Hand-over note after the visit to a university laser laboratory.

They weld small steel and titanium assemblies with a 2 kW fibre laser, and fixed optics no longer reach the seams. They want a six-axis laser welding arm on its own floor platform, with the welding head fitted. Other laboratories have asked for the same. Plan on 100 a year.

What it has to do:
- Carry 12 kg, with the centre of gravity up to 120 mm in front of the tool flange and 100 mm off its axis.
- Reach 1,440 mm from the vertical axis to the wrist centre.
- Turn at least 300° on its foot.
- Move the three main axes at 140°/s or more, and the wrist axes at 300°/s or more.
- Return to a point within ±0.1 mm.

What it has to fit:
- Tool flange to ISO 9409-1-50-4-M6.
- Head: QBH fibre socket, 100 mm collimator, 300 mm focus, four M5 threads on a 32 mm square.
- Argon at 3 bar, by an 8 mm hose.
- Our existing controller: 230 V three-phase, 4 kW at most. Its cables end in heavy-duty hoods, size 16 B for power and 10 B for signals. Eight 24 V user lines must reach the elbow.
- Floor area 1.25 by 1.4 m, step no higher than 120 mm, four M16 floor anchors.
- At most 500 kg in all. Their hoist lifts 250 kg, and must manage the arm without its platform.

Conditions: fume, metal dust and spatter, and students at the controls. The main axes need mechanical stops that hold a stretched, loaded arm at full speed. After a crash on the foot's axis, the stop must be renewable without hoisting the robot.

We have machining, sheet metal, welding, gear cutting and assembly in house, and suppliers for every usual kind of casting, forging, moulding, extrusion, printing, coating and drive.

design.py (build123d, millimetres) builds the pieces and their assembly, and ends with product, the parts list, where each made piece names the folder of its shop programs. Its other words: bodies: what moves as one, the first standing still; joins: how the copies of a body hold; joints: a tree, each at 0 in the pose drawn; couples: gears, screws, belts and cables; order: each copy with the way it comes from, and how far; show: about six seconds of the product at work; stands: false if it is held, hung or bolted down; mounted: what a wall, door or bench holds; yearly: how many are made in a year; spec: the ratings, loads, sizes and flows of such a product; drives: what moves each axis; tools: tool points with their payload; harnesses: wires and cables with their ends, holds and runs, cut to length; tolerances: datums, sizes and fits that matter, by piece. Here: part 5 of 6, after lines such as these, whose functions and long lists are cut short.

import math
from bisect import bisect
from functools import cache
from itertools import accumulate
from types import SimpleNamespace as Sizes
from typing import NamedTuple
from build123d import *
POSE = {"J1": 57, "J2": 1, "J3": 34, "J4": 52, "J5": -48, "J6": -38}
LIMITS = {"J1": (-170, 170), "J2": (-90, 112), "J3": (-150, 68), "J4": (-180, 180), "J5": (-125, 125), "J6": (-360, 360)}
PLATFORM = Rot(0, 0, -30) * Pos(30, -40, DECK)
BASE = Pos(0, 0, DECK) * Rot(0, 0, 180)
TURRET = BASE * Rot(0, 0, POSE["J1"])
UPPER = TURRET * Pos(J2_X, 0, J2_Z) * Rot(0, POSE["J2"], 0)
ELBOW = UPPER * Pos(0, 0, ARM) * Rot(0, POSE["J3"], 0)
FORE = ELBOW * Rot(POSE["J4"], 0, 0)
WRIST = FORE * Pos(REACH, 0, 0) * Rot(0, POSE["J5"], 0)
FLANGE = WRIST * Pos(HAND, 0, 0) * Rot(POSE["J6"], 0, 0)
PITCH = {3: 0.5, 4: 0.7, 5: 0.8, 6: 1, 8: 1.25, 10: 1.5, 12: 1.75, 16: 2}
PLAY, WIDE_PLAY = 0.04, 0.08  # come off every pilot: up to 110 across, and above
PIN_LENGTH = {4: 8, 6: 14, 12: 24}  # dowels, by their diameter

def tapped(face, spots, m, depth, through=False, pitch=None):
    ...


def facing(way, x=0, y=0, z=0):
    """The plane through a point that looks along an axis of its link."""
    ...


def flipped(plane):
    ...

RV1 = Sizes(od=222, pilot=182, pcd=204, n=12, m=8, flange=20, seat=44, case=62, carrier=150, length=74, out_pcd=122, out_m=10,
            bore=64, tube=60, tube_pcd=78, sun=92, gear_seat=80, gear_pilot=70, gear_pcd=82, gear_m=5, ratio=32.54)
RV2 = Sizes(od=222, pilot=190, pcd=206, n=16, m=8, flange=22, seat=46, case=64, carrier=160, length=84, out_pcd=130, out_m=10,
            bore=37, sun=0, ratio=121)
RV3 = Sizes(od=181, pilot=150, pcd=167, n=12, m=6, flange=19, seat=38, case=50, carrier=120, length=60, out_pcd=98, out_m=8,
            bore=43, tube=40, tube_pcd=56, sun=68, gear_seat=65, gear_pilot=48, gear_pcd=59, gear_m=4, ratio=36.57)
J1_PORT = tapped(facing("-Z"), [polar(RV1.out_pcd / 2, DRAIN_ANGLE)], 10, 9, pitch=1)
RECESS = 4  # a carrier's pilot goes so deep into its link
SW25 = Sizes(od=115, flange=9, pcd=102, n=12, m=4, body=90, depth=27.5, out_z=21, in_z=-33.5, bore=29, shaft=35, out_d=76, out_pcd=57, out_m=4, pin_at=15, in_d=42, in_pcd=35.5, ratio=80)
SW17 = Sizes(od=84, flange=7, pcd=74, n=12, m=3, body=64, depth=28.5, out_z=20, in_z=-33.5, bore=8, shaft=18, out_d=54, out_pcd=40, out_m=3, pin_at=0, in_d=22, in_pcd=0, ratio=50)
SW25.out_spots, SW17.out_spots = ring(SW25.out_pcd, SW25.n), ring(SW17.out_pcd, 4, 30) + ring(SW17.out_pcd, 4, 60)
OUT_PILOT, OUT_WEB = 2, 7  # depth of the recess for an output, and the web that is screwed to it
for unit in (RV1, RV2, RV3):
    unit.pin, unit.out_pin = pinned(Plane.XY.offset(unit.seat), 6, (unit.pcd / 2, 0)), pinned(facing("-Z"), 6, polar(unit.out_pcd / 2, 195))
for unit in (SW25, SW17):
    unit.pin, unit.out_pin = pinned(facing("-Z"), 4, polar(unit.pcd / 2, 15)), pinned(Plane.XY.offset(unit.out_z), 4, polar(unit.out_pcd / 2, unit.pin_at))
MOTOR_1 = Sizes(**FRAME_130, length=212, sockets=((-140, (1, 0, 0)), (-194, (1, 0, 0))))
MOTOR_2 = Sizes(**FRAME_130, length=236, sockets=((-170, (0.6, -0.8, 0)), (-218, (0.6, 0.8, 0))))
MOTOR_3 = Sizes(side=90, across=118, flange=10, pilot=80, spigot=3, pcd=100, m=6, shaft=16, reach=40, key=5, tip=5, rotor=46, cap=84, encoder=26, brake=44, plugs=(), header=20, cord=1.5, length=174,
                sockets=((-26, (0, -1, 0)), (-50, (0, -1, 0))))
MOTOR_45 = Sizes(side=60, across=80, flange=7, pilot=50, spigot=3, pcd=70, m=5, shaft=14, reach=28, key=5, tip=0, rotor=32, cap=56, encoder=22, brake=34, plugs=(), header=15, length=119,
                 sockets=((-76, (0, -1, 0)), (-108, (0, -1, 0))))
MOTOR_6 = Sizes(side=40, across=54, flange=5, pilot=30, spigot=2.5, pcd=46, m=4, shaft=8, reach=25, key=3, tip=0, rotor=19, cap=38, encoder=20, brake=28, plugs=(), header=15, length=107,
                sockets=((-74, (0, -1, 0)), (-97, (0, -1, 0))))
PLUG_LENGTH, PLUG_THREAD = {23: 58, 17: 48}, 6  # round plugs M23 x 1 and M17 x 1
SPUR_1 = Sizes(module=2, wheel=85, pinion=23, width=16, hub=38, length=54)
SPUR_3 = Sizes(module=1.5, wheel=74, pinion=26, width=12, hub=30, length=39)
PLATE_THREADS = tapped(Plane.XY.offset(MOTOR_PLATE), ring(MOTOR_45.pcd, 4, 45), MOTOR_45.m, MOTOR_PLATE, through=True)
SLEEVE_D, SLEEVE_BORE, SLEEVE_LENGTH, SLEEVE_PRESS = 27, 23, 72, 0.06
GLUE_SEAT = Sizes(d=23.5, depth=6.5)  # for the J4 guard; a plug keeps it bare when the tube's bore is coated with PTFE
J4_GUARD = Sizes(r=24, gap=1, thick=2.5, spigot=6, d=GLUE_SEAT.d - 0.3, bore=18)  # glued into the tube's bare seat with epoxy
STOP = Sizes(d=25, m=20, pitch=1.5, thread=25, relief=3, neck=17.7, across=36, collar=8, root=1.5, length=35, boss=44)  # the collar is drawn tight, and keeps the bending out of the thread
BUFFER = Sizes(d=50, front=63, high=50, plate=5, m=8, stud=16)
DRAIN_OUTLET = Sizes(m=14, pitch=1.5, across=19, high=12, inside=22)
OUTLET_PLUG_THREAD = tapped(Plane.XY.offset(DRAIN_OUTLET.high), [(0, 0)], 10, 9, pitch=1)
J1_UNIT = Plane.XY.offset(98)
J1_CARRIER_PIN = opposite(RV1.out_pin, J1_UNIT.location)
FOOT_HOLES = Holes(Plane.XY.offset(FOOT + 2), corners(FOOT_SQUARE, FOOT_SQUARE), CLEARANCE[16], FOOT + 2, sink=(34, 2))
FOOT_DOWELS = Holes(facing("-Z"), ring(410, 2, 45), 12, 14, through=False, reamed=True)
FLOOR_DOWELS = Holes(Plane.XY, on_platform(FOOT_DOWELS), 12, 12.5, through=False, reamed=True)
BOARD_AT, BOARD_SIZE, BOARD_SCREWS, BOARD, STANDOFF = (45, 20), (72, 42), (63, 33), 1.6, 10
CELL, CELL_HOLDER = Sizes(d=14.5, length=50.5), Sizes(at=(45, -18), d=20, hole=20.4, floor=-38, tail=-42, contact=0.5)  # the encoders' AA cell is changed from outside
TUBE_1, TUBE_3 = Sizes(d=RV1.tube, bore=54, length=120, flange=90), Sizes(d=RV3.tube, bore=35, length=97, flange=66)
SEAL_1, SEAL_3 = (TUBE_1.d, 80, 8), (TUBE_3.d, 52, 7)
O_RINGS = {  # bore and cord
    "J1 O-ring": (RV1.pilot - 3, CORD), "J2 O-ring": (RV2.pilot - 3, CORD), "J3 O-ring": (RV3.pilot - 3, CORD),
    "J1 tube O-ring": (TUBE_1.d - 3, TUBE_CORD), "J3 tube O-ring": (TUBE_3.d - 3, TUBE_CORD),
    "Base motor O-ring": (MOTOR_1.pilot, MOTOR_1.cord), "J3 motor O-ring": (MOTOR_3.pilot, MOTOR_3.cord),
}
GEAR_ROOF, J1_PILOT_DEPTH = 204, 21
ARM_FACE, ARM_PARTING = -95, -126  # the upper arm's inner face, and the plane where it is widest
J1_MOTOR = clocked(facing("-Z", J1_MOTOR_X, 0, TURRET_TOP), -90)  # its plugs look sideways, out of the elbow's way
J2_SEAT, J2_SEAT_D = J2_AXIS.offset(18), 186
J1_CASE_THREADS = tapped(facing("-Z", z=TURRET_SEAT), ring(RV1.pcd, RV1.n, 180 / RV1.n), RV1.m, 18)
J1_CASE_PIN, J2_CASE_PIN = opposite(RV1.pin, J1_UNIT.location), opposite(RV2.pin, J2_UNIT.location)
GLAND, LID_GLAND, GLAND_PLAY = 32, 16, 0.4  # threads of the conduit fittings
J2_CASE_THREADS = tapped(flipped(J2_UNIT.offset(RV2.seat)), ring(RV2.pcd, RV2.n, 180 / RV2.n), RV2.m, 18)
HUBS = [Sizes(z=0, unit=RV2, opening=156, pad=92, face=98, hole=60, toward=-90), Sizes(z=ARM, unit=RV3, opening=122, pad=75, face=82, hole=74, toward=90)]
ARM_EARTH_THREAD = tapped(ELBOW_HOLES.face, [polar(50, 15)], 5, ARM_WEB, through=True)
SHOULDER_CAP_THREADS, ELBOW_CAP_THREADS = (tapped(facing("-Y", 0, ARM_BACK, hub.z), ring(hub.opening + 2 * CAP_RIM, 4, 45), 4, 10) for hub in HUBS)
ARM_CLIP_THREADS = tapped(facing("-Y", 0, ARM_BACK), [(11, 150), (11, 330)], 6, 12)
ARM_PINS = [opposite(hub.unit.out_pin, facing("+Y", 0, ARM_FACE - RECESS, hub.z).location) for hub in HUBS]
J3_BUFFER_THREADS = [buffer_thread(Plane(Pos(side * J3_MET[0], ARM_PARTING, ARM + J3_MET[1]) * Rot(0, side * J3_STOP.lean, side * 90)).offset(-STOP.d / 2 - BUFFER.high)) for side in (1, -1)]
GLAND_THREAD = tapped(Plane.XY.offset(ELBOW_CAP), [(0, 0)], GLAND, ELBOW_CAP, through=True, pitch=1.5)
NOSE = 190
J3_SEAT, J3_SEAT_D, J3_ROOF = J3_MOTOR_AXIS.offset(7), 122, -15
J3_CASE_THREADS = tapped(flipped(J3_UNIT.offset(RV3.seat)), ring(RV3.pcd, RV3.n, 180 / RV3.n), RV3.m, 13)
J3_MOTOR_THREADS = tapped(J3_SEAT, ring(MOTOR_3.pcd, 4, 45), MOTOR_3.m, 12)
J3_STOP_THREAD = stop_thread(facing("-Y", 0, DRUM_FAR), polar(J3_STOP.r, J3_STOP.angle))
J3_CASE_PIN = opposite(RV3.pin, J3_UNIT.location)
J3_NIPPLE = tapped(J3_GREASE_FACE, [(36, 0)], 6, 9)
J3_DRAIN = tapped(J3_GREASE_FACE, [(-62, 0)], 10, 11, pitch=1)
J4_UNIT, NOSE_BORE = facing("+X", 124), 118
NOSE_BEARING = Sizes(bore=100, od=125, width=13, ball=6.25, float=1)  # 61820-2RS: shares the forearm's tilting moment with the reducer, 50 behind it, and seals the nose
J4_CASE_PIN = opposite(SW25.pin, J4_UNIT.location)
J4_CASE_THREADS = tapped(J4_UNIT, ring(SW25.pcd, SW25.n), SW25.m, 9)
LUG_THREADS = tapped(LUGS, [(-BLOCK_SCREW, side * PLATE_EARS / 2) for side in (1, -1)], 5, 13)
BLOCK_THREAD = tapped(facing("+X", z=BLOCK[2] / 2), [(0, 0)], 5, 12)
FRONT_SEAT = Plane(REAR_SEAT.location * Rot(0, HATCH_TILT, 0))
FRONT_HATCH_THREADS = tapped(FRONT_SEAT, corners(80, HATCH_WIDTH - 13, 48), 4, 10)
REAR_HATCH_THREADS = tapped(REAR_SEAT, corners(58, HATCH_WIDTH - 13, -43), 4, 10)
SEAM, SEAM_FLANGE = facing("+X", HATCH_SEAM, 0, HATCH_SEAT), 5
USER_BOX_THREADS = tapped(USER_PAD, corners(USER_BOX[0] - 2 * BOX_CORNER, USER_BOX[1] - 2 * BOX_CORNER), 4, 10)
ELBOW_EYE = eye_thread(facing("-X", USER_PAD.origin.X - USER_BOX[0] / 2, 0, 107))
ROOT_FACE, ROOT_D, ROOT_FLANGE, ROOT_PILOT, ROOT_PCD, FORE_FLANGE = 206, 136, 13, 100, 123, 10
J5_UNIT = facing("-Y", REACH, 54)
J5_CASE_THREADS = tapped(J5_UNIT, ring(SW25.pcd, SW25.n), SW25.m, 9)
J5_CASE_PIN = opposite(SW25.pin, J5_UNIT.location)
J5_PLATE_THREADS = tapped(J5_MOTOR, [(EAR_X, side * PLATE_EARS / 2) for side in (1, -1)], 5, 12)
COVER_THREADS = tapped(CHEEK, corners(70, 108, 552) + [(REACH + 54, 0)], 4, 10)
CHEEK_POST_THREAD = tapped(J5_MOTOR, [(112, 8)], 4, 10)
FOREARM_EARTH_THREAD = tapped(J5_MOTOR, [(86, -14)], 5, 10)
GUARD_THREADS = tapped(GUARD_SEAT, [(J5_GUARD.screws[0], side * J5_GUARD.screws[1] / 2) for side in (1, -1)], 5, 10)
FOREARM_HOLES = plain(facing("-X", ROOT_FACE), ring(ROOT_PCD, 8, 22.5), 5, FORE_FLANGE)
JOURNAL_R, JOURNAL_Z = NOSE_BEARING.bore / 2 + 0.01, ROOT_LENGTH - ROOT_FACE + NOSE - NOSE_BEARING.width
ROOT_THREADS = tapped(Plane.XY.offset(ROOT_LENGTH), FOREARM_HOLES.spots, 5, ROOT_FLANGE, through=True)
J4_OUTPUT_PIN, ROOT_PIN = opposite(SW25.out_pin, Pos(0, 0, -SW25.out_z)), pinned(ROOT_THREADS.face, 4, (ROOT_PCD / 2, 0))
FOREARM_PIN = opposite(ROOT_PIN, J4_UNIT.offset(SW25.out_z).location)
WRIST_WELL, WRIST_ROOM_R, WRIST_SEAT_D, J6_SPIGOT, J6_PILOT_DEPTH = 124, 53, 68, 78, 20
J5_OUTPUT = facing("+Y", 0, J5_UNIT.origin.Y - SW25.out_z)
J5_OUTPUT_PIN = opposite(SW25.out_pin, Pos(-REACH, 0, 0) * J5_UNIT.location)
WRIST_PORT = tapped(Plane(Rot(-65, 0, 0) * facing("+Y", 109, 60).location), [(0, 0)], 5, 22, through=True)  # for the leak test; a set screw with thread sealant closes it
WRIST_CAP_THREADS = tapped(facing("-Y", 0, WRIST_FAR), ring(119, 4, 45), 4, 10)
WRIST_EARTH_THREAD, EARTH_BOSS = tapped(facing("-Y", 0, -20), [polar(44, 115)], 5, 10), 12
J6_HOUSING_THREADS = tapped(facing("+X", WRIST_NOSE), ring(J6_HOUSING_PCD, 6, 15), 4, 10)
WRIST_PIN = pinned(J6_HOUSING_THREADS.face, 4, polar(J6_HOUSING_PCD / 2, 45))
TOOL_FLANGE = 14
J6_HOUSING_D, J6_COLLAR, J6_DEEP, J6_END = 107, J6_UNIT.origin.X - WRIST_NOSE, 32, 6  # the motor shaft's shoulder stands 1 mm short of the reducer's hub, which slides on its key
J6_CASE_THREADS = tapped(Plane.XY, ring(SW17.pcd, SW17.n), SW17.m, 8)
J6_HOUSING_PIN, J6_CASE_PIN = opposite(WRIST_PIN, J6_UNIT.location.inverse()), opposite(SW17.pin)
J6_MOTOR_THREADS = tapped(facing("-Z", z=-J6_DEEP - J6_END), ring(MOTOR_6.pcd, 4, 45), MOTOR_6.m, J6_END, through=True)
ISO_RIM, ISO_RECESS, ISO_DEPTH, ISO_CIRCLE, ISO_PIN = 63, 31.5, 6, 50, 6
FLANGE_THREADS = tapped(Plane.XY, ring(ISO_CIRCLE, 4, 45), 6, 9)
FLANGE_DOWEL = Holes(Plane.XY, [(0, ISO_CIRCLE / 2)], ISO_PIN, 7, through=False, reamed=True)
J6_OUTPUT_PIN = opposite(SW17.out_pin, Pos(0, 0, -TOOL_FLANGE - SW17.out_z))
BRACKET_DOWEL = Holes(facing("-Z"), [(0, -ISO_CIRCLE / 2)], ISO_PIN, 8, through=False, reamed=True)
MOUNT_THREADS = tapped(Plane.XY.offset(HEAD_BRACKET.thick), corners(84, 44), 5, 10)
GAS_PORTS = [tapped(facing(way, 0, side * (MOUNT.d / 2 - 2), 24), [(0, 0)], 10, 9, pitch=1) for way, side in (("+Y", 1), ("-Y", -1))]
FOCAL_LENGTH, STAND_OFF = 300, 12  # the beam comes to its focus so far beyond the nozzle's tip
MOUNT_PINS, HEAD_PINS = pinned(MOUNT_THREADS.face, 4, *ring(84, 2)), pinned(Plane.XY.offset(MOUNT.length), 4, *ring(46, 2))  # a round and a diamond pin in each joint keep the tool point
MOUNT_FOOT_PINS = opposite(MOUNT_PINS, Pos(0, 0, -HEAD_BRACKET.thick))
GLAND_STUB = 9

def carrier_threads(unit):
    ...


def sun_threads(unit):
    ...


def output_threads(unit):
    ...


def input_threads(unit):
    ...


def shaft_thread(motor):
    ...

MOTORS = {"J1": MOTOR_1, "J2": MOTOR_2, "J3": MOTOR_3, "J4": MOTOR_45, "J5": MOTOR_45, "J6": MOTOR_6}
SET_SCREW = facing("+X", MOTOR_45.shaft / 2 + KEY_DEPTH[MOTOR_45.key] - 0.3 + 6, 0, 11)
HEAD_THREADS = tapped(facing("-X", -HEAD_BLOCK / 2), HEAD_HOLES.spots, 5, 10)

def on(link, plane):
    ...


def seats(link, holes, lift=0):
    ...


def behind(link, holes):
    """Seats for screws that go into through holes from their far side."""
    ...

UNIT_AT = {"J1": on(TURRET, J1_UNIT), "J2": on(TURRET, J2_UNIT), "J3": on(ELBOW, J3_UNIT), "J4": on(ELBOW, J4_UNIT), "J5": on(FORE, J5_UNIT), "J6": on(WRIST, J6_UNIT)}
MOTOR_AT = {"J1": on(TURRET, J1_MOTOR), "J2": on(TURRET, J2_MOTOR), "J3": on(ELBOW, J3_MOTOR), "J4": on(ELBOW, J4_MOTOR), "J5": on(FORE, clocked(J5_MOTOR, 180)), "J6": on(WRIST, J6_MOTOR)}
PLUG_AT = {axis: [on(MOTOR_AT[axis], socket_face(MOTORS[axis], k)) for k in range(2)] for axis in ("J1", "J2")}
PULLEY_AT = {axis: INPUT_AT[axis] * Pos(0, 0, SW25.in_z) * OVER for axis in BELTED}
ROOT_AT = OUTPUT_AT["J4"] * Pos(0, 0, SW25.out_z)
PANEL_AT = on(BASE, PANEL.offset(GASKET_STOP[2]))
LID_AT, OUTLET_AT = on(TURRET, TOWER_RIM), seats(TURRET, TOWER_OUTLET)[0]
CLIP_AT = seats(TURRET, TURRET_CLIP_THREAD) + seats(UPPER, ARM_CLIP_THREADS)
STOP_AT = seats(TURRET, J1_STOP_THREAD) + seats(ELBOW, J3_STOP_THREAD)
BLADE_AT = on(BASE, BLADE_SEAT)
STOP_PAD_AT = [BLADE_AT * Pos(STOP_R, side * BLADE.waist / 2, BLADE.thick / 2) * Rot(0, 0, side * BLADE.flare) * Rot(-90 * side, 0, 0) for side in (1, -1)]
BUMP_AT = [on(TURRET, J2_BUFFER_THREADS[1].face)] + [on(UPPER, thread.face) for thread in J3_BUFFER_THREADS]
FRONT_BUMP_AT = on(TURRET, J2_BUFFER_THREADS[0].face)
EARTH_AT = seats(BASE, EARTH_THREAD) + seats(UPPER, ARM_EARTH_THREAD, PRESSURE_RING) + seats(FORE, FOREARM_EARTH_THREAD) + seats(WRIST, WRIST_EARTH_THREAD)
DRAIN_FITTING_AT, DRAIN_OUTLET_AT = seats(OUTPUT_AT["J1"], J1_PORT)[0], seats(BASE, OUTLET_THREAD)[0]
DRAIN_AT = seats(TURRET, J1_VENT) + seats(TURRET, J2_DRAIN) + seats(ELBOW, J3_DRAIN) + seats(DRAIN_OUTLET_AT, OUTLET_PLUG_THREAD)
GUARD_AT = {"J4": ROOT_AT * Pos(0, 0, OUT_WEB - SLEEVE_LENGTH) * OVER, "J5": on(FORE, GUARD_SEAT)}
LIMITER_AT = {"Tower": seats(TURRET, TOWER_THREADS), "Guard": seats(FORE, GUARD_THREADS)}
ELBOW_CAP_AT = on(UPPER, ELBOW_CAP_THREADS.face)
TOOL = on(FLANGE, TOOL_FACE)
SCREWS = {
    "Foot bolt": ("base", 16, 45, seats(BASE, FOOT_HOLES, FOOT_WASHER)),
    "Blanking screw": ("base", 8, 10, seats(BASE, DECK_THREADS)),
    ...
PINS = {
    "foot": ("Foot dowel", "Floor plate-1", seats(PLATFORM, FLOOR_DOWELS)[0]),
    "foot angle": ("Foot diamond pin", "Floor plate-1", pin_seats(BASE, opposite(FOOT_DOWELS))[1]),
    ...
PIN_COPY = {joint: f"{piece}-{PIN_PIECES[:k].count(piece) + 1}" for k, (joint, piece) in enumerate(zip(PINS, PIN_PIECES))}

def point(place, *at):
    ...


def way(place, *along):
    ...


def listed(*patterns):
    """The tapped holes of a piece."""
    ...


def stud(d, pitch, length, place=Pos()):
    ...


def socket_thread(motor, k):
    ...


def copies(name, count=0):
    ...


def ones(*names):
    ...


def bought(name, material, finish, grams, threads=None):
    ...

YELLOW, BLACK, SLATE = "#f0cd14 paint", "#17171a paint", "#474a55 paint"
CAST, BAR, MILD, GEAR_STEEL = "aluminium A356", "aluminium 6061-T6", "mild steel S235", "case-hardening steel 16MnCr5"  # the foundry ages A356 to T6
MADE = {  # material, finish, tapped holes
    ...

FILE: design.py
    "Upper arm": (CAST, BLACK, SHOULDER_CAP_THREADS, ELBOW_CAP_THREADS, ARM_CLIP_THREADS, ARM_EARTH_THREAD, *J3_BUFFER_THREADS),
    "J2 pressure ring": ("steel C45", "zinc steel"),
    "J3 pressure ring": ("steel C45", "zinc steel"),
    "Shoulder cap": ("PA12", YELLOW),
    "Elbow cap": (BAR, BLACK, GLAND_THREAD),
    "J3 cable tube": ("steel C45", "grey steel"),
    "J3 centre gear": (GEAR_STEEL, "bright steel"),
    "J3 pinion": (GEAR_STEEL, "bright steel"),
    "J3 pinion washer": ("steel C45", "blackened steel"),
    "Elbow housing": (CAST, YELLOW, J3_CASE_THREADS, J3_MOTOR_THREADS, J3_STOP_THREAD, J3_NIPPLE, J3_DRAIN, J4_CASE_THREADS, LUG_THREADS, FRONT_HATCH_THREADS, REAR_HATCH_THREADS,
                      USER_BOX_THREADS, ELBOW_EYE),
    "J3 motor collar": ("rubber NBR", "black rubber"),
    "Front hatch": ("PA12", YELLOW),
    "Rear hatch": ("PA12", YELLOW),
    "User box": ("PA12", "black plastic"),
    "Motor plate": (MILD, "zinc steel", PLATE_THREADS),
    "Motor plate block": (BAR, "aluminium", BLOCK_THREAD),
    "Reducer pulley": (BAR, "aluminium"),
    "Wrist cable tube": (BAR, "dark grey paint"),
    "Forearm root": (BAR, BLACK, ROOT_THREADS),
    "Forearm": (CAST, BLACK, J5_CASE_THREADS, J5_PLATE_THREADS, COVER_THREADS, CHEEK_POST_THREAD, FOREARM_EARTH_THREAD, GUARD_THREADS),
    "Belt cover": ("PA12", YELLOW),
    "Wrist housing": (CAST, YELLOW, WRIST_CAP_THREADS, WRIST_EARTH_THREAD, J6_HOUSING_THREADS, WRIST_PORT),
    "Wrist cap": ("PA12", YELLOW),
    "J6 housing": (BAR, BLACK, J6_CASE_THREADS, J6_MOTOR_THREADS),
    "J6 nose ring": (BAR, BLACK),
    "Tool flange": ("alloy steel 42CrMo4", "blackened steel", FLANGE_THREADS),
    "Head bracket": (BAR, "aluminium", MOUNT_THREADS),
    "Head mount": (BAR, "aluminium", *GAS_PORTS),
    "Stop blade": (MILD, "blackened steel"),
    "Stop cover": (MILD, "blackened steel"),
    "J4 cable guard": ("PA12", "black plastic"),
    "J5 cable guard": ("PA12", "black plastic"),
}
SERVOS = {  # as sold, with shaft seals and a top speed of 1.6 times the rated one; grams of stator, rotor, brake and encoder
    "J1": ("AC servo motor 230 V 1.5 kW, frame 130, 4.8 N m, 3000 rpm, with 24 V brake 8 N m and 17-bit absolute encoder", 4100, 2000, 1500, 300),
    "J2": ("AC servo motor 230 V 2 kW, frame 130, 7.7 N m, 2500 rpm, with 24 V brake 12 N m and 17-bit absolute encoder", 5200, 2600, 1600, 300),
    "J3": ("AC servo motor 230 V 1 kW, frame 90, 3.2 N m, 3000 rpm, with 24 V brake 5 N m and 17-bit absolute encoder", 2300, 1100, 750, 200),
    "J4": ("AC servo motor 230 V 400 W, frame 60, 1.27 N m, 3000 rpm, with 24 V brake 1.3 N m and 17-bit absolute encoder", 780, 340, 380, 100),
    "J6": ("AC servo motor 230 V 150 W, frame 40, 0.48 N m, 3000 rpm, with 24 V brake 0.5 N m and 17-bit absolute encoder", 380, 150, 190, 60),
}
SERVOS["J5"] = SERVOS["J4"]
CYCLOIDALS = {  # as sold; grams of case, carrier, input and one bearing ring
    "J1": (RV1, "cycloidal reducer 50C, hollow, 32.54 to 1, 490 N m, with angular contact main bearings and an M10x1 grease port in the carrier", 5000, 8000, 800, 200),
    "J2": (RV2, "cycloidal reducer 80E, 121 to 1, 784 N m, with angular contact main bearings", 4160, 7660, 400, 220),
    "J3": (RV3, "cycloidal reducer 27C, hollow, 36.57 to 1, 265 N m, with angular contact main bearings", 3080, 4380, 400, 160),
}
WAVES = {  # as sold; grams of housing, output, input shaft and bearing
    "J4": (SW25, "strain wave reducer, hollow unit 25, 80 to 1, 63 N m, bore 29, with crossed roller bearing", 1158, 420, 280, 190),
    "J6": (SW17, "strain wave reducer, closed unit 17, 50 to 1, 16 N m, starting torque 0.06 N m, keyed input bore 8, with crossed roller bearing", 560, 240, 90, 95),
}
WAVES["J5"] = WAVES["J4"]
HOLDER_CAP = "screw cap of the panel holder, with its contact and seal"
LASER_HEAD = f"laser welding head 2 kW, QBH socket, 100 mm collimator, {FOCAL_LENGTH} mm focus"

PIECES = {name: {"folder": name.lower().replace(" ", "_"), "material": material, "finish": finish, **({"threads": listed(*holes)} if holes else {})}
          for name, (material, finish, *holes) in MADE.items()}
PIECES["Stop pin"]["threads"] = stud(STOP.m, STOP.pitch, STOP.thread - STOP.relief, Pos(0, 0, -STOP.relief))
PIECES |= {name: {"bought": f"ISO4762 M{m}x{length}", "finish": "blackened steel"} for name, (_, m, length, _) in SCREWS.items()}
PIECES |= {name: {"bought": f"ORING {inside}x{cord}"} for name, (inside, cord) in O_RINGS.items()}
for axis, (name, *grams) in SERVOS.items():
    PIECES[f"{axis} motor stator"] = bought(name, "steel", BLACK, grams[0])
    PIECES[f"{axis} motor rotor"] = bought(name, "steel", "bright steel", grams[1], MOTORS[axis].tip and listed(shaft_thread(MOTORS[axis])))
    PIECES[f"{axis} motor brake"] = bought(name, "steel", BLACK, grams[2], axis in PLUG_AT and socket_thread(MOTORS[axis], 0))
    PIECES[f"{axis} motor encoder"] = bought(name, "aluminium", BLACK, grams[3], axis in PLUG_AT and socket_thread(MOTORS[axis], 1))
for axis, (unit, name, *grams) in CYCLOIDALS.items():
    PIECES[f"{axis} reducer case"] = bought(name, "alloy steel", "grey steel", grams[0])
    PIECES[f"{axis} reducer carrier"] = bought(name, "bearing steel", "bright steel", grams[1], listed(*carrier_threads(unit)))
    PIECES[f"{axis} reducer input"] = bought(name, "alloy steel", "bright steel", grams[2], unit.sun and listed(sun_threads(unit)))
    PIECES |= {f"{axis} main bearing {race} ring": bought(name, "bearing steel", "bright steel", grams[3]) for race in ("outer", "inner")}
PIECES["J1 reducer carrier"]["threads"] += listed(J1_PORT)
for axis, (unit, name, *grams) in WAVES.items():
    PIECES[f"{axis} reducer housing"] = bought(name, "alloy steel", "blackened steel", grams[0])
    PIECES[f"{axis} reducer output"] = bought(name, "bearing steel", "bright steel", grams[1], listed(output_threads(unit)))
    PIECES[f"{axis} reducer input"] = bought(name, "alloy steel", "bright steel", grams[2], unit.in_pcd and listed(input_threads(unit)))
    PIECES[f"{axis} crossed roller bearing"] = bought(name, "bearing steel", "bright steel", grams[3])
PIECES |= {
    "Foot bolt": {"bought": "ISO4762 M16x45", "finish": "zinc steel"},
    "Foot dowel": {"bought": "ISO2338 12x24"},
    "Foot washer": bought("hardened washer EN 14399-6 M16, 30 x 4", "steel", "zinc steel", 15),
    "Spacer washer": {"bought": "ISO7089 M4"},
    "Plate washer": {"bought": "ISO7089 M5"},
    **{name: bought(f"diamond dowel pin {d} x {PIN_LENGTH[d]}, shank p6, head g6, hardened and ground", "bearing steel", "bright steel", grams)
       for name, d, grams in (("Small diamond pin", 4, 0.6), ("Diamond pin", 6, 2.5), ("Foot diamond pin", 12, 17))},
    **{f"J4 support bearing {race} ring": bought("deep groove ball bearing 61820-2RS, 100 x 125 x 13, sealed, static load 18.3 kN", "bearing steel", "bright steel", 155) for race in ("outer", "inner")},
    "Head dowel": {"bought": "ISO2338 4x8"},
    "Tower insert": {"bought": "INSERT M4x8"},
    "Pulley set screw": {"bought": "ISO4026 M5x6"},
    "Wrist port screw": {"bought": "ISO4026 M5x6", "finish": "blackened steel"},
    "Earth lock washer": bought("toothed lock washer DIN 6797 A 5.3", "zinc steel", "zinc steel", 0.2),
    "J1 lip seal": bought("rotary shaft seal 60 x 80 x 8, type A, nbr", "rubber", "black rubber", 39),
    "J3 lip seal": bought("rotary shaft seal 40 x 52 x 7, type A, nbr", "rubber", "black rubber", 13),
    "Stop buffer": bought("self-adhesive polyurethane pad 24 x 25 x 3, 90 Shore A", "rubber", "black rubber", 2.2),
    **{name: bought(f"polyurethane stop buffer {d} x {BUFFER.high}, 95 Shore A, between steel plates, with an M8 x 16 stud", "rubber", "black rubber", grams, stud(BUFFER.m, PITCH[BUFFER.m], BUFFER.stud))
       for name, d, grams in (("Bump stop", BUFFER.d, 250), ("Front bump stop", BUFFER.front, 395))},
    **{f"{name} sleeve": bought("knurled brass compression limiter for M5, 8 x 5.5 x 10", "brass", "brass", 2.2) for name in LIMITER_AT},
    **{f"{name} washer": bought("large plain washer for M5, 5.3 x 15 x 1.2, DIN 9021", "zinc steel", "zinc steel", 1.5) for name in LIMITER_AT},
    "Drain fitting": bought("push-in fitting M10x1, 8 mm tube, straight, round body with hexagon socket", "brass", "nickel", 14, stud(10, 1, 7)),
    "Drain outlet": bought("push-in bulkhead fitting M14 x 1.5, 8 mm tube to M10x1 female, 19 across flats", "brass", "nickel", 42,
                           stud(DRAIN_OUTLET.m, DRAIN_OUTLET.pitch, DRAIN_OUTLET.inside) + listed(OUTLET_PLUG_THREAD)),
    "Drain ring": bought("flat sealing ring DIN 7603 10 x 14 x 1, copper, for M10", "copper, annealed", "copper", 0.64),
    "Grease nipple": bought("cone grease nipple M6 x 1, 7 across flats", "zinc steel", "zinc steel", 3, stud(6, 1, 5.5)),
    "Drain plug": bought("screw plug DIN908 M10x1, steel, hexagon socket 5", MILD, "zinc steel", 7, stud(10, 1, 8)),
    "Conduit clip": bought("cushioned conduit clamp for 28 mm conduit, M6 eye", "zinc steel", "zinc steel", 20),
    "Harness clamp": bought("cushioned cable clamp for a 14 mm bundle, M5 eye", "zinc steel", "zinc steel", 11),
    "Conduit gland": bought("conduit fitting M32 x 1.5 for 28 mm conduit, nylon", "PA6", "black plastic", 22, stud(32, 1.5, GLAND_STUB)),
    "Lid gland": bought("conduit fitting M16 x 1.5 for 10 mm conduit, nylon", "PA6", "black plastic", 6, stud(16, 1.5, GLAND_STUB)),
    "Earth bar": bought("brass earth bar, 11 screw terminals for 6 mm2, two M4 fixing holes", "brass", "brass", 43),
    "Cell holder": bought("sealed panel holder for one AA cell, M20, sprung contact, 2 solder tags", "PA6", "black plastic", 14, stud(20, 1.5, 12) + stud(20, 1.5, 7, Pos(0, 0, 10))),
    "Cell holder cap": bought(HOLDER_CAP, "PA6", "black plastic", 4, listed(tapped(facing("-Z", z=3), [(0, 0)], 20, 9, pitch=1.5))),
    "Cell holder contact": bought(HOLDER_CAP, "brass", "nickel", 1),
    "Encoder cell": bought("primary lithium thionyl chloride cell ER14505, AA, 3.6 V 2.4 Ah", "stainless steel", "#d8d8d2 plastic", 18),
    "Power socket": bought("heavy-duty bulkhead socket 16 B, modular: 6 crimp contacts 690 V 40 A, 12 of 500 V 16 A, leading earth contact on its frame", "aluminium", "#8c969b paint", 210),
    "Signal socket": bought("heavy-duty bulkhead socket 10 B, 42 crimp contacts, screened, coded", "aluminium", "#8c969b paint", 150),
    "Power plug": bought("heavy-duty hood 16 B, 18 contacts and earth, of the controller's power cable", "aluminium", "#8c969b paint", 300),
    "Signal plug": bought("heavy-duty hood 10 B, 42 contacts, coded, of the controller's signal cable", "aluminium", "#8c969b paint", 220),
    "Motor power plug": bought("M23 servo power plug, 6 crimp contacts, 630 V 28 A", "aluminium", BLACK, 70, listed(tapped(Plane.XY, [(0, 0)], 23, PLUG_THREAD, pitch=1))),
    "Motor encoder plug": bought("M17 signal plug, 6 crimp contacts, screened", "aluminium", BLACK, 35, listed(tapped(Plane.XY, [(0, 0)], 17, PLUG_THREAD, pitch=1))),
    "Board standoff": bought("hexagon standoff M3 x 10, female-female, 5.5 across flats, brass", "brass", "brass", 1.76,
                             listed(*(tapped(face, [(0, 0)], 3, STANDOFF / 2) for face in (facing("-Z"), Plane.XY.offset(STANDOFF))))),
    "Cable post": bought("male-female hexagon standoff M4 x 40 + 8, 7 across flats, brass", "brass", "brass", 14.43,
                         stud(4, 0.7, 6.95, Pos(0, 0, -1.05)) + listed(tapped(Plane.XY.offset(40), [(0, 0)], 4, 8))),
    "User socket": bought("M12 panel socket, A-coded, 4 solder cups, M16 thread, 4 A", "brass", "nickel", 21, stud(16, 1.5, 15)),
    **{name: bought(f"panel nut M{m} x 1.5, {across} across flats", "brass", "nickel", grams, listed(tapped(Plane.XY, [(0, 0)], m, 3, pitch=1.5)))
       for name, m, across, grams in (("User socket nut", 16, 19, 3), ("Lid gland nut", LID_GLAND, 19, 3), ("Cell holder nut", CELL_HOLDER.d, 24, 5), ("Conduit gland nut", GLAND, 35, 7))},
    "Motor pulley": bought("timing pulley HTD 5M, 36 teeth, 9 mm belt, bore 14, keyway", "aluminium 6061", "aluminium", 105, listed(tapped(SET_SCREW.offset(1), [(0, 0)], 5, 6.7))),
    "J4 belt": bought("timing belt HTD 5M, 9 wide, endless, 375 long, 75 teeth", "rubber", "black rubber", 12) | {"flexible": True},
    "J5 belt": bought("timing belt HTD 5M, 9 wide, endless, 575 long, 115 teeth", "rubber", "black rubber", 18) | {"flexible": True},
    "Gas valve": bought("manual mini ball valve M10x1, hand lever, 8 mm push-in inlet", "brass", "chrome", 55, stud(10, 1, 7)),
    "Gas fitting": bought("push-in pneumatic fitting M10x1, 8 mm tube, straight", "brass", "nickel", 15, stud(10, 1, 7)),
    "Head body": bought(LASER_HEAD, "aluminium", "#8b8474 paint", 850, listed(HEAD_THREADS)),
    "Head collimator": bought(LASER_HEAD, "aluminium", "#7a7468 paint", 520),
    "Head fibre socket": bought(LASER_HEAD, "stainless steel", "stainless steel", 420),
    "Head water fitting": bought(LASER_HEAD, "PA6", "#2f7fc1 plastic", 10),
    "Head focus module": bought(LASER_HEAD, "aluminium", "brass", 420),
    "Head glass drawer": bought(LASER_HEAD, "aluminium", "brass", 260),
    "Head lens": bought(LASER_HEAD, "glass", "clear", 14),
    "Head cover glass": bought(LASER_HEAD, "glass", "clear", 5),
    "Head nozzle plate": bought(LASER_HEAD, "aluminium", "aluminium", 240),
    "Head gas splitter": bought(LASER_HEAD, "aluminium", "#7a6a60 paint", 120),
    "Head nozzle tube": bought(LASER_HEAD, "aluminium", "#8b8474 paint", 330),
    "Head nozzle": bought(LASER_HEAD, "copper", "copper", 190),
}
HEAD_PARTS = ones(*(name for name, piece in PIECES.items() if piece.get("bought") == LASER_HEAD)) + ["Head water fitting-2", "Head lens-2"]
FRAME_PARTS = copies("Platform foot", 4) + copies("Platform beam", 2) + copies("Platform cross beam", 2) + copies("Platform rail", 2)
FRAME_SEAMS = [(f"Platform {tube}", f"Platform foot-{k}") for tube, feet in {"beam-1": (1, 2), "beam-2": (3, 4), "rail-1": (1, 4), "rail-2": (2, 3)}.items() for k in feet]
FRAME_SEAMS += [(beam, rail) for beam in copies("Platform cross beam", 2) for rail in copies("Platform rail", 2)]
STUCK_ON = {"Tower gasket": "Cable tower", "Shoulder gasket": "Upper arm", "Hatch gasket": "Elbow housing", "Seam gasket": "Rear hatch", "User box gasket": "Elbow housing",
            "Belt cover gasket": "Forearm", "Wrist gasket": "Wrist housing", "J3 motor collar": "Elbow housing"}


def motor_case(axis):
    return ones(f"{axis} motor stator", f"{axis} motor brake", f"{axis} motor encoder")


BODIES = {
    "base": ones("Floor plate", "Base", "J1 reducer carrier", "J1 cable tube", "J1 tube O-ring"),
    "turret": ones("Turret", "J1 reducer case", "J1 O-ring", "J1 lip seal", "J2 reducer case", "J2 O-ring", "J1 grommet", "Cable tower", "Tower lid", "Conduit clip", "Stop pin")
    + ["Conduit gland-2", "Conduit gland nut-1"] + copies("Tower insert", 4) + copies("Lid gland", 4) + copies("Lid gland nut", 4) + ones("Bump stop", "Front bump stop")
    + copies("Grease nipple", 2) + copies("Drain ring", 2) + copies("Drain plug", 2) + copies("Base motor O-ring", 2) + copies("Tower sleeve", 4) + copies("Tower washer", 4)
    + motor_case("J1") + motor_case("J2") + copies("Motor power plug", 2) + copies("Motor encoder plug", 2),
    "upper arm": ones("Upper arm", "J2 reducer carrier", "J3 reducer carrier", "J3 cable tube", "J3 tube O-ring", "Shoulder cap", "Elbow cap", "Conduit gland")
    + ones("J2 pressure ring", "J3 pressure ring") + ["Bump stop-2", "Bump stop-3", "Conduit clip-2", "Conduit clip-3", "Earth lock washer-2"],
    "elbow": ones("Elbow housing", "J3 reducer case", "J3 O-ring", "J3 motor O-ring", "J3 lip seal", "J4 reducer housing", "J4 belt", "Motor plate", "Front hatch", "Rear hatch", "User box")
    + ["Stop pin-2", "J4 support bearing outer ring-1", "Grease nipple-3", "Drain ring-3", "Drain plug-3"] + copies("Motor plate block", 2) + copies("Plate washer", 2)
    + copies("User socket", 2) + copies("User socket nut", 2) + motor_case("J3") + motor_case("J4"),
    "forearm": ones("Forearm", "Forearm root", "J4 reducer output", "Wrist cable tube", "J5 reducer housing", "J5 belt", "Cable post", "Belt cover", "J4 cable guard", "J5 cable guard")
    + ["J4 support bearing inner ring-1", "Motor plate-2", "Plate washer-3", "Plate washer-4", "Earth lock washer-3"] + copies("Guard sleeve", 2) + copies("Guard washer", 2) + motor_case("J5"),
    "wrist": ones("Wrist housing", "Wrist cap", "Wrist port screw", "J5 reducer output", "J6 housing", "J6 reducer housing", "J6 nose ring") + ["Wrist cable tube-2", "Earth lock washer-4"] + motor_case("J6"),
    "flange": ones("Tool flange", "J6 reducer output", "Head bracket", "Head mount", "Gas valve", "Gas fitting") + HEAD_PARTS,
    "J1 input": ones("J1 reducer input", "J1 centre gear"),
    "J1 rotor": ones("J1 motor rotor", "J1 pinion", "J1 pinion washer"),
    "J2 rotor": ones("J2 motor rotor", "J2 reducer input"),
    "J3 input": ones("J3 reducer input", "J3 centre gear"),
    "J3 rotor": ones("J3 motor rotor", "J3 pinion", "J3 pinion washer"),
    "J4 input": ones("J4 reducer input", "Reducer pulley"),
    "J4 rotor": ones("J4 motor rotor", "Motor pulley", "Pulley set screw"),
    "J5 input": ["J5 reducer input-1", "Reducer pulley-2"],
    "J5 rotor": ["J5 motor rotor-1", "Motor pulley-2", "Pulley set screw-2"],
    "J6 rotor": ones("J6 motor rotor", "J6 reducer input"),
}
for name, (link, *_) in SCREWS.items():
    BODIES[link] += copies(name)
for axis, outer, inner in (("J1", "turret", "base"), ("J2", "turret", "upper arm"), ("J3", "elbow", "upper arm")):
    BODIES[outer] += copies(f"{axis} main bearing outer ring", 2)
    BODIES[inner] += copies(f"{axis} main bearing inner ring", 2)
for axis, link in (("J4", "elbow"), ("J5", "forearm"), ("J6", "wrist")):
    BODIES[link] += ones(f"{axis} crossed roller bearing")
for copy, host in [(PIN_COPY[joint], host) for joint, (_, host, _) in PINS.items()] + [ones(*pair) for pair in STUCK_ON.items()]:
    next(members for members in BODIES.values() if host in members).append(copy)

LINKS = list(BODIES)[:7]
AXES = {"J1": (TURRET, 0, 0, 1), "J2": (UPPER, 0, 1, 0), "J3": (ELBOW, 0, 1, 0), "J4": (FORE, 1, 0, 0), "J5": (WRIST, 0, 1, 0), "J6": (FLANGE, 1, 0, 0)}
CARRIES = {"J1": "turret", "J2": "turret", "J3": "elbow", "J4": "elbow", "J5": "forearm", "J6": "wrist"}  # the link that holds each motor
JOINTS = [{"name": axis, "type": "hinge", "on": LINKS[k], "moves": LINKS[k + 1], "at": point(UNIT_AT[axis], 0, 0, 10), "axis": way(*AXES[axis]),
           "range": [limit - POSE[axis] for limit in LIMITS[axis]]} for k, axis in enumerate(AXES)]
JOINTS += [{"name": f"{axis} {part}", "type": "hinge", "on": CARRIES[axis], "moves": f"{axis} {part}", "at": point(places[axis], 0, 0, z), "axis": way(*AXES[axis])}
           for part, places, z in (("input", UNIT_AT, 0), ("rotor", MOTOR_AT, -4)) for axis in AXES if f"{axis} {part}" in BODIES]
COUPLES = [
    {"follows": "J1 input", "drive": "J1", "ratio": -RV1.ratio, "between": ones("J1 reducer input", "J1 reducer carrier"), "unit": True},
    {"follows": "J1 rotor", "drive": "J1 input", "ratio": -SPUR_1.wheel / SPUR_1.pinion, "between": ones("J1 pinion", "J1 centre gear")},
    {"follows": "J2 rotor", "drive": "J2", "ratio": RV2.ratio, "between": ones("J2 reducer input", "J2 reducer carrier"), "unit": True},
    {"follows": "J3 input", "drive": "J3", "ratio": -RV3.ratio, "between": ones("J3 reducer input", "J3 reducer carrier"), "unit": True},
    {"follows": "J3 rotor", "drive": "J3 input", "ratio": -SPUR_3.wheel / SPUR_3.pinion, "between": ones("J3 pinion", "J3 centre gear")},
    {"follows": "J4 input", "drive": "J4", "ratio": -SW25.ratio, "between": ones("J4 reducer input", "J4 reducer output"), "unit": True},
    {"follows": "J4 rotor", "drive": "J4 input", "between": ["Motor pulley-1", "Reducer pulley-1"], "belt": "J4 belt-1"},
    {"follows": "J5 input", "drive": "J5", "ratio": -SW25.ratio, "between": ones("J5 reducer input", "J5 reducer output"), "unit": True},
    {"follows": "J5 rotor", "drive": "J5 input", "between": ["Motor pulley-2", "Reducer pulley-2"], "belt": "J5 belt-1"},
    {"follows": "J6 rotor", "drive": "J6", "ratio": -SW17.ratio, "between": ones("J6 reducer input", "J6 reducer output"), "unit": True},
]
RATINGS = {"J1": (460, 1225, 180), "J2": (745, 1960, 160), "J3": (265, 662, 190), "J4": (63, 137, 360), "J5": (63, 137, 360), "J6": (16, 34, 550)}  # N m after the gearing's losses, peak N m, degrees a second


def register(face, d, size="H7", position=0.1, spot=(0, 0), depth=2.5):
    """A bore or a pilot that locates something, so far under its face."""
    return {"at": point(face.location, spot[0] + d / 2, spot[1], -depth), "size": size, "position": position, "ra": 1.6}


def pin_holes(*patterns):
    return [register(holes.face, holes.d, position=0.07, spot=spot) for holes in patterns for spot in holes.spots]

REGISTERS = {
    "Floor plate": [register(FLOOR_DOWELS.face, FLOOR_DOWELS.d, position=0.15, spot=spot) for spot in FLOOR_DOWELS.spots],  # the diamond pin takes up their distance
    "Base": [register(J1_UNIT.offset(RECESS), RV1.carrier), *pin_holes(FOOT_DOWELS, J1_CARRIER_PIN)],
    "Turret": [register(J1_CASE_THREADS.face, RV1.pilot), register(J2_CASE_THREADS.face, RV2.pilot), register(flipped(J1_MOTOR), MOTOR_1.pilot), register(J2_SEAT, MOTOR_2.pilot),
               register(facing("-Z", z=GEAR_ROOF), SEAL_1[1], "H8"), *pin_holes(J1_CASE_PIN, J2_CASE_PIN)],
    "J1 cable tube": [register(facing("-Z"), TUBE_1.d, "h8")],
    "J3 cable tube": [register(facing("-Z"), TUBE_3.d, "h8")],
    "Upper arm": [*(register(facing("+Y", 0, ARM_FACE, hub.z), hub.unit.carrier) for hub in HUBS), *pin_holes(*ARM_PINS)],
    "Elbow housing": [register(J3_CASE_THREADS.face, RV3.pilot), register(J3_SEAT, MOTOR_3.pilot), register(facing("-Y", 0, J3_ROOF), SEAL_3[1], "H8"),
                      register(J4_UNIT, SW25.body, position=0.06), register(facing("+X", NOSE), NOSE_BEARING.od, position=0.06),  # these two are cut in one set-up, and so run in line
                      *pin_holes(J3_CASE_PIN, J4_CASE_PIN)],
    "Motor plate": [register(facing("-Z"), MOTOR_45.pilot)],
    "Reducer pulley": [register(Plane.XY, SW25.in_d)],
    "Wrist cable tube": [register(Plane.XY, SLEEVE_D + SLEEVE_PRESS, "h7"), register(facing("-Z", z=-SLEEVE_LENGTH), GLUE_SEAT.d, "H9")],  # both are masked
    "Forearm root": [register(Plane.XY, SW25.out_d, position=0.03, depth=0.8), register(Plane.XY.offset(OUT_WEB), SLEEVE_D), register(facing("-Z", z=JOURNAL_Z), 2 * JOURNAL_R, "h6", 0.03),
                     register(flipped(ROOT_THREADS.face), ROOT_PILOT - PLAY, "h7"), *pin_holes(J4_OUTPUT_PIN, ROOT_PIN)],
    "Forearm": [register(J5_UNIT, SW25.body), register(FOREARM_HOLES.face, ROOT_PILOT), *pin_holes(FOREARM_PIN, J5_CASE_PIN)],
    "Wrist housing": [register(flipped(J5_OUTPUT), SW25.out_d, depth=0.8), register(J5_OUTPUT, SLEEVE_D, depth=4), register(J6_HOUSING_THREADS.face, J6_SPIGOT), *pin_holes(J5_OUTPUT_PIN, WRIST_PIN)],
    "J6 housing": [register(Plane.XY, SW17.body, position=0.03), register(J6_MOTOR_THREADS.face, MOTOR_6.pilot, position=0.03), register(Plane.XY.offset(-J6_COLLAR), J6_SPIGOT - PLAY, "h7"),
                   *pin_holes(J6_HOUSING_PIN, J6_CASE_PIN)],
    "Tool flange": [register(Plane.XY, ISO_RECESS, position=0.03), register(Plane.XY, ISO_RIM, "h8", 0.03), register(Plane.XY.offset(-TOOL_FLANGE), SW17.out_d, position=0.03, depth=0.8),
                    *pin_holes(FLANGE_DOWEL, J6_OUTPUT_PIN)],
    "Head bracket": [register(Plane.XY, ISO_RECESS - PLAY, "h7", 0.03), *pin_holes(BRACKET_DOWEL, MOUNT_PINS)],
    "Head mount": pin_holes(MOUNT_FOOT_PINS, HEAD_PINS),
}
TOLERANCES = {name: {"general": "ISO 2768-mK", "features": features} for name, features in REGISTERS.items()}


# ---------------------------------------------------------------- Order of assembly


def put(names, place, travel):
    """A step that brings copies in along a place's z: from above it, or from below if travel is negative."""
    return {"put": [names] if isinstance(names, str) else names, "from": way(place, 0, 0, math.copysign(1, travel)), "travel": abs(travel)}


def drive_in(name, more=0):
    _, _, length, places = SCREWS[name]
    return put(copies(name), places[0], length + 2 + more)


def hang_belt(axis):
    return {"put": ones(f"{axis} belt"), "in_place": "wound"}  # endless: hung on the reducer's pulley, and slipped over the motor's when that comes


def fit_pin(joint, travel=12):
    return put(PIN_COPY[joint], PINS[joint][2], travel)


def fit_buffer(k):
    return put(f"Bump stop-{k}", BUMP_AT[k - 1], BUFFER.stud + 4)


def close_grease_ways(k):
    return [put(names, DRAIN_AT[k - 1], 60) for names in (f"Drain ring-{k}", [f"Grease nipple-{k}", f"Drain plug-{k}"])]  # grease is pumped in before the plug goes in


def whole_motor(axis):
    return motor_case(axis) + ones(f"{axis} motor rotor")


def wave_parts(axis):
    return ones(f"{axis} reducer housing", f"{axis} crossed roller bearing", f"{axis} reducer output", f"{axis} reducer input")


def cycloidal_parts(axis):
    return ones(f"{axis} reducer case", f"{axis} reducer carrier") + copies(f"{axis} main bearing outer ring", 2) + copies(f"{axis} main bearing inner ring", 2)


def from_the_side(name, places, middle, lift):
    """One step for each copy of a ring, which comes in toward the middle and then drops into its place."""
    steps = []
    for copy, place in zip(copies(name, len(places)), places):
        outward = (place.inverse() * middle).position
        steps.append({"put": [copy], "path": [way(place, 0, 0, lift), way(place, -1.5 * outward.X, -1.5 * outward.Y, 0)]})
    return steps


def hollow_gearing(axis):
    at = UNIT_AT[axis]
    return [{"group": f"{axis} tube", "steps": [{"put": ones(f"{axis} cable tube")}, put(f"{axis} tube O-ring-1", at, 130)]},
            {"group": f"{axis} gearing", "steps": [{"put": cycloidal_parts(axis) + ones(f"{axis} reducer input")}, fit_pin(f"{axis} output"), put(f"{axis} O-ring-1", at, 50),
                                                   put(f"{axis} centre gear-1", at, 30), drive_in(f"{axis} gear screw"), put(f"@{axis} tube", at, -150), drive_in(f"{axis} tube screw")]}]


def geared_motor(axis, seal):
    at = MOTOR_AT[axis]
    return {"group": f"{axis} motor", "steps": [{"put": whole_motor(axis)}, put(seal, at, 60), put(f"{axis} pinion-1", at, 60), put(f"{axis} pinion washer-1", at, 20), drive_in(f"{axis} pinion screw")]}


def belt_drive(axis, k):
    at = MOTOR_AT[axis]
    return [{"group": f"{axis} gearing", "steps": [{"put": wave_parts(axis)}, put(f"Reducer pulley-{k}", PULLEY_AT[axis], 20), drive_in(f"{axis} pulley screw")]},
            {"group": f"{axis} motor", "steps": [{"put": whole_motor(axis)}, put(f"Motor plate-{k}", at, 40), drive_in(f"{axis} motor screw", 110), put(f"Motor pulley-{k}", at, 40),
                                                 put(f"Pulley set screw-{k}", on(at, SET_SCREW), 30)]}]


ORDER = [
    *hollow_gearing("J1"), *hollow_gearing("J3"), geared_motor("J1", "Base motor O-ring-1"), geared_motor("J3", "J3 motor O-ring-1"), *belt_drive("J4", 1), *belt_drive("J5", 2),
    {"group": "J4 motor on blocks", "steps": [
        {"put": ["@J4 motor"]}, put(copies("Motor plate block", 2), ELBOW, -60), put(copies("Plate washer", 2), MOTOR_AT["J4"], 40), drive_in("J4 plate screw", 30)]},
    {"group": "J2 motor", "steps": [{"put": whole_motor("J2")}, put("Base motor O-ring-2", MOTOR_AT["J2"], 60), put("J2 reducer input-1", MOTOR_AT["J2"], 60), drive_in("J2 input screw")]},
    {"group": "platform", "steps": [
        {"put": ["Floor plate-1"]}, *[put(copies(name, count), PLATFORM, -100) for name, count in (("Platform foot", 4), ("Anchor plate", 4), ("Platform rail", 2), ("Platform beam", 2), ("Platform cross beam", 2))]]},
    {"group": "base", "steps": [{"put": ["Base-1"]}, drive_in("Blanking screw", 45)]},
    {"group": "stop blade", "steps": [{"put": ["Stop blade-1"]}, *[put(pad, place, 5) for pad, place in zip(copies("Stop buffer", 2), STOP_PAD_AT)]]},
    {"group": "foot", "steps": [
        {"put": ["Turret-1"]}, put("J1 lip seal-1", BASE, -90), fit_pin("J1 case"), put("@J1 gearing", BASE, -120), drive_in("J1 case screw"),
        put("Stop pin-1", STOP_AT[0], 50), put("@base", BASE, -80), drive_in("J1 carrier screw", 85), put("Drain fitting-1", DRAIN_FITTING_AT, 110),
        put("Drain outlet-1", DRAIN_OUTLET_AT, 70), put("Drain ring-4", DRAIN_OUTLET_AT, 40), put("Drain plug-4", DRAIN_OUTLET_AT, 45),
        *[{"put": [name], "from": way(BLADE_AT, 1, 0, 0), "travel": 110} for name in ("@stop blade", "Stop cover-1")], drive_in("Stop blade screw")]},
    {"group": "panel", "steps": [
        {"put": ["Connector plate-1"]}, put(ones("Power socket", "Signal socket"), PANEL_AT, 30), drive_in("Socket screw", 45), put(copies("Board standoff", 4), PANEL_AT, -20),
        drive_in("Standoff screw"), put("Cell holder-1", PANEL_AT, 50), put("Cell holder nut-1", PANEL_AT, -50), put("Earth bar-1", PANEL_AT, -20), drive_in("Earth bar screw"),
        put("Battery board-1", PANEL_AT, -20), drive_in("Board screw", 20)]},
    {"group": "elbow", "steps": [
        {"put": ["Elbow housing-1"]}, put("J3 lip seal-1", UNIT_AT["J3"], -100), fit_pin("J3 case", 50), put("@J3 gearing", UNIT_AT["J3"], -110), drive_in("J3 case screw", 15),
        put("Stop pin-2", STOP_AT[1], 50), fit_pin("J4 case", 80), put("@J4 gearing", UNIT_AT["J4"], 120), drive_in("J4 case screw", 60),
        hang_belt("J4"), put("@J3 motor", MOTOR_AT["J3"], -150), drive_in("J3 motor screw", 180), put("J3 motor collar-1", MOTOR_AT["J3"], -110), *close_grease_ways(3)]},
    {"group": "forearm root", "steps": [
        {"put": ["Forearm root-1"]}, fit_pin("J4 output"), put(ones("J4 support bearing outer ring", "J4 support bearing inner ring"), ROOT_AT, -50),
        put("Wrist cable tube-1", ROOT_AT, 140), fit_pin("forearm")]},
    {"group": "J5 guard", "steps": [{"put": ["J5 cable guard-1"]}, put(copies("Guard sleeve", 2), GUARD_AT["J5"], -15)]},
    {"group": "forearm", "steps": [
        {"put": ["Forearm-1"]}, fit_pin("J5 case"), put("@J5 gearing", UNIT_AT["J5"], 60), drive_in("J5 case screw"), hang_belt("J5"), put("Cable post-1", MOTOR_AT["J5"], 30),
        put("@J5 guard", GUARD_AT["J5"], 45), put(copies("Guard washer", 2), GUARD_AT["J5"], 35), drive_in("Guard screw", 20)]},
    {"group": "wrist housing", "steps": [{"put": ["Wrist housing-1"]}, fit_pin("J5 output", 35), put("Wrist cable tube-2", UNIT_AT["J5"], 160), fit_pin("J6 housing")]},
    {"group": "tool flange", "steps": [{"put": ["Tool flange-1"]}, fit_pin("J6 output"), fit_pin("tool")]},
    {"group": "J6 drive", "steps": [
        {"put": ["J6 housing-1"]}, put(whole_motor("J6"), UNIT_AT["J6"], -40), drive_in("J6 motor screw", 90), fit_pin("J6 case"), put(wave_parts("J6"), UNIT_AT["J6"], 60),
        put("J6 nose ring-1", UNIT_AT["J6"], 30), drive_in("J6 case screw"), put("@tool flange", TOOL, 30), drive_in("Tool flange screw", 8)]},
    {"group": "user box", "steps": [{"put": ["User box-1"]}, put(copies("User socket", 2), ELBOW, 25), put(copies("User socket nut", 2), ELBOW, -30)]},
    {"group": "head bracket", "steps": [{"put": ["Head bracket-1"]}, fit_pin("mount"), fit_pin("mount angle")]},
    {"group": "head mount", "steps": [{"put": ["Head mount-1"]}, fit_pin("head"), fit_pin("head angle")]},
    {"group": "head", "steps": [
        {"put": HEAD_PARTS}, put("@head mount", TOOL, -30), drive_in("Head screw", 22), put("Gas valve-1", FLANGE, 20), put("Gas fitting-1", FLANGE, -20)]},
    {"group": "elbow cap", "steps": [{"put": ["Elbow cap-1"]}, put("Conduit gland-1", ELBOW_CAP_AT, 20)]},  # threaded on the harness before that is pulled in
    {"group": "J2 gearing", "steps": [{"put": cycloidal_parts("J2")}, fit_pin("J2 output"), put("J2 O-ring-1", UNIT_AT["J2"], 50)]},
    {"group": "tower", "steps": [{"put": ["Cable tower-1"]}, put(copies("Tower insert", 4), BASE, 15), put(copies("Tower sleeve", 4), BASE, -30), put("Tower gasket-1", BASE, 10)]},
    {"group": "tower lid", "steps": [{"put": ["Tower lid-1"]}, put(copies("Lid gland", 4), BASE, 20), put(copies("Lid gland nut", 4), BASE, -15)]},
    {"group": "rear hatch", "steps": [{"put": ["Rear hatch-1"]}, put("Seam gasket-1", on(ELBOW, SEAM), 10)]},
    {"group": "robot", "steps": [
        {"put": ["@foot"]}, put("J1 grommet-1", BASE, 30), put("@J1 motor", BASE, 100), drive_in("J1 motor screw", 200), *close_grease_ways(1),
        put("@tower", BASE, 30), *from_the_side("Tower washer", LIMITER_AT["Tower"][:2], TURRET, 5), put(["Tower washer-3", "Tower washer-4"], BASE, 20), drive_in("Tower screw"),
        put("Conduit gland-2", OUTLET_AT, 12), put("Conduit gland nut-1", BASE, 80),
        fit_pin("J2 case", 50), put("@J2 gearing", UNIT_AT["J2"], -100), drive_in("J2 case screw", 20), *close_grease_ways(2), put("@J2 motor", UNIT_AT["J2"], 150), drive_in("J2 motor screw", 220),
        fit_buffer(1), put("Front bump stop-1", FRONT_BUMP_AT, BUFFER.stud + 4),
        put("Upper arm-1", UNIT_AT["J2"], -60), put("J2 pressure ring-1", UNIT_AT["J2"], -65), drive_in("J2 carrier screw", 60),
        fit_buffer(2), fit_buffer(3), put("@elbow", UNIT_AT["J3"], 60), put("J3 pressure ring-1", UNIT_AT["J3"], -65), drive_in("J3 carrier screw", 60),
        put("@forearm root", ROOT_AT, 130), drive_in("J4 output screw", 60),
        {"put": ["J4 cable guard-1"], "path": [way(ELBOW, -J4_GUARD.spigot - 0.5, 0, 0), way(ELBOW, 0, 0, 160)]}, put("@forearm", ROOT_AT, 30),
        *from_the_side("Forearm screw", behind(FORE, FOREARM_HOLES), FORE, 24),
        put("@wrist housing", UNIT_AT["J5"], 80), drive_in("J5 output screw", 85),
        put("@J6 drive", UNIT_AT["J6"], 140), drive_in("J6 housing screw", 40),
        *[put(f"Motor {name} plug-{axis[1]}", place, 20) for axis, places in PLUG_AT.items() for name, place in zip(("power", "encoder"), places)],
        put("@J4 motor on blocks", ELBOW, 100), drive_in("Plate block screw", 40),
        put("@J5 motor", MOTOR_AT["J5"], 140), put(["Plate washer-3", "Plate washer-4"], MOTOR_AT["J5"], 30), drive_in("J5 plate screw", 20),
        put("Earth lock washer-3", EARTH_AT[2], 30), drive_in("Forearm earth screw", 25), put("Earth lock washer-4", EARTH_AT[3], 45), drive_in("Wrist earth screw", 40),
        put("Earth lock washer-2", ELBOW_CAP_AT, 65), drive_in("Arm earth screw", 60), put("@elbow cap", ELBOW_CAP_AT, 20), drive_in("Elbow cap screw"),
        put("@tower lid", BASE, 30), drive_in("Tower lid screw"),
        put("Conduit clip-1", BASE, 30), drive_in("Turret clip screw"), put(["Conduit clip-2", "Conduit clip-3"], CLIP_AT[1], 30), drive_in("Arm clip screw"),
        put("Harness clamp-1", BASE, -70), drive_in("Harness clamp screw", 60), put("Earth lock washer-1", BASE, -85), drive_in("Earth screw", 85),
        put("Connector gasket-1", PANEL_AT, 20), put(copies("Spacer washer", 8), PANEL_AT, 20), put("@panel", PANEL_AT, 60), drive_in("Connector plate screw"),
        put("Encoder cell-1", PANEL_AT, 60), put(ones("Cell holder cap", "Cell holder contact"), PANEL_AT, 20),
        put(ones("User box gasket", "Hatch gasket"), ELBOW, 60), put("@user box", ELBOW, 30), drive_in("User box screw", 22),
        put("@rear hatch", ELBOW, 50), drive_in("Rear hatch screw, thread lock", 30), put("Front hatch-1", on(ELBOW, FRONT_SEAT), 50), drive_in("Front hatch screw, thread lock", 30),
        put("Belt cover gasket-1", MOTOR_AT["J5"], 50), put("Belt cover-1", MOTOR_AT["J5"], 50), drive_in("Belt cover screw", 6),
        put("Wrist gasket-1", UNIT_AT["J5"], 30), put("Wrist cap-1", UNIT_AT["J5"], 30), drive_in("Wrist cap screw", 15), put("Wrist port screw-1", on(WRIST, WRIST_PORT.face), 12),
        put("Shoulder gasket-1", ELBOW_CAP_AT, 30), put("Shoulder cap-1", ELBOW_CAP_AT, 30), drive_in("Shoulder cap screw", 12)]},
    {"put": ["@platform"]}, fit_pin("foot", 30), fit_pin("foot angle", 30), put("@robot", BASE, 60),
    *from_the_side("Foot washer", seats(BASE, FOOT_HOLES), BASE, 10), *from_the_side("Foot bolt", seats(BASE, FOOT_HOLES), BASE, 50),
    put("@head bracket", TOOL, 20), drive_in("Head bracket screw", 15), put("@head", TOOL, 40), drive_in("Head mount screw"),
    put(ones("Power plug", "Signal plug"), PANEL_AT, 40),
]

# ---------------------------------------------------------------- Wiring
# The controller's cabinet is left out. It holds each supply with its fuse, and the stop circuit, whose two channels cut the amplifiers, drop the brakes and shut the laser.
#   230 V three-phase, 10 A: six servo amplifiers, for 6, 8, 4, 2.6, 2.6 and 1.3 A and three times that in peaks, by the power cable; J1 and J2 have its 40 A contacts
#   24 V, 3.1 A: a relay output for each brake, by the signal cable
#   5 V, 0.6 A, sensed at the battery board: six encoders, each with a serial input, by the signal cable; the cell keeps their turn counts
#   24 V, 0.3 A a line: eight user lines to the sockets on the elbow, by the signal cable
# Earth comes in on the power socket's leading contact and goes to the earth bar on the connector plate. From there one wire each goes to studs in the base, the upper arm,
# the forearm and the wrist, and to each motor, which is screwed to its link's bare metal: no casting has more than 0.1 ohm, and forearm and wrist have two ways.
# Each encoder screen has a pin in every plug, and meets earth at the board's four standoffs.
# The wires cross J2 in a loop of conduit. Through the hollow axes they lie loose and greased, so that each twists by itself.
# The ties are closed with each joint in the middle of its range: J1, J4 and J5 on their zero notches, J3 at -41 degrees.
# At the ends of the ranges, the stretch that lies along the axis then twists by 540 degrees a metre in J1 and 500 in J3, where the 3 mm encoder cables bear 600,
# and by 500 in J4 and 780 in J5, where the encoders have separate 1.8 mm pairs, which bear 1000. The fine-stranded wires bear more.


def hold(how, copy, place, at, along):
    return {how: copy, "at": point(place, *at), "along": way(place, *along)}


def led(place, *spots):
    return [point(place, *spot) for spot in spots]


def end(copy, by, place, at, out, row=(1, 0, 0), **more):
    return {"on": copy, "by": by, "at": point(place, *at), "out": way(place, *out), "row": way(place, *row), **more}
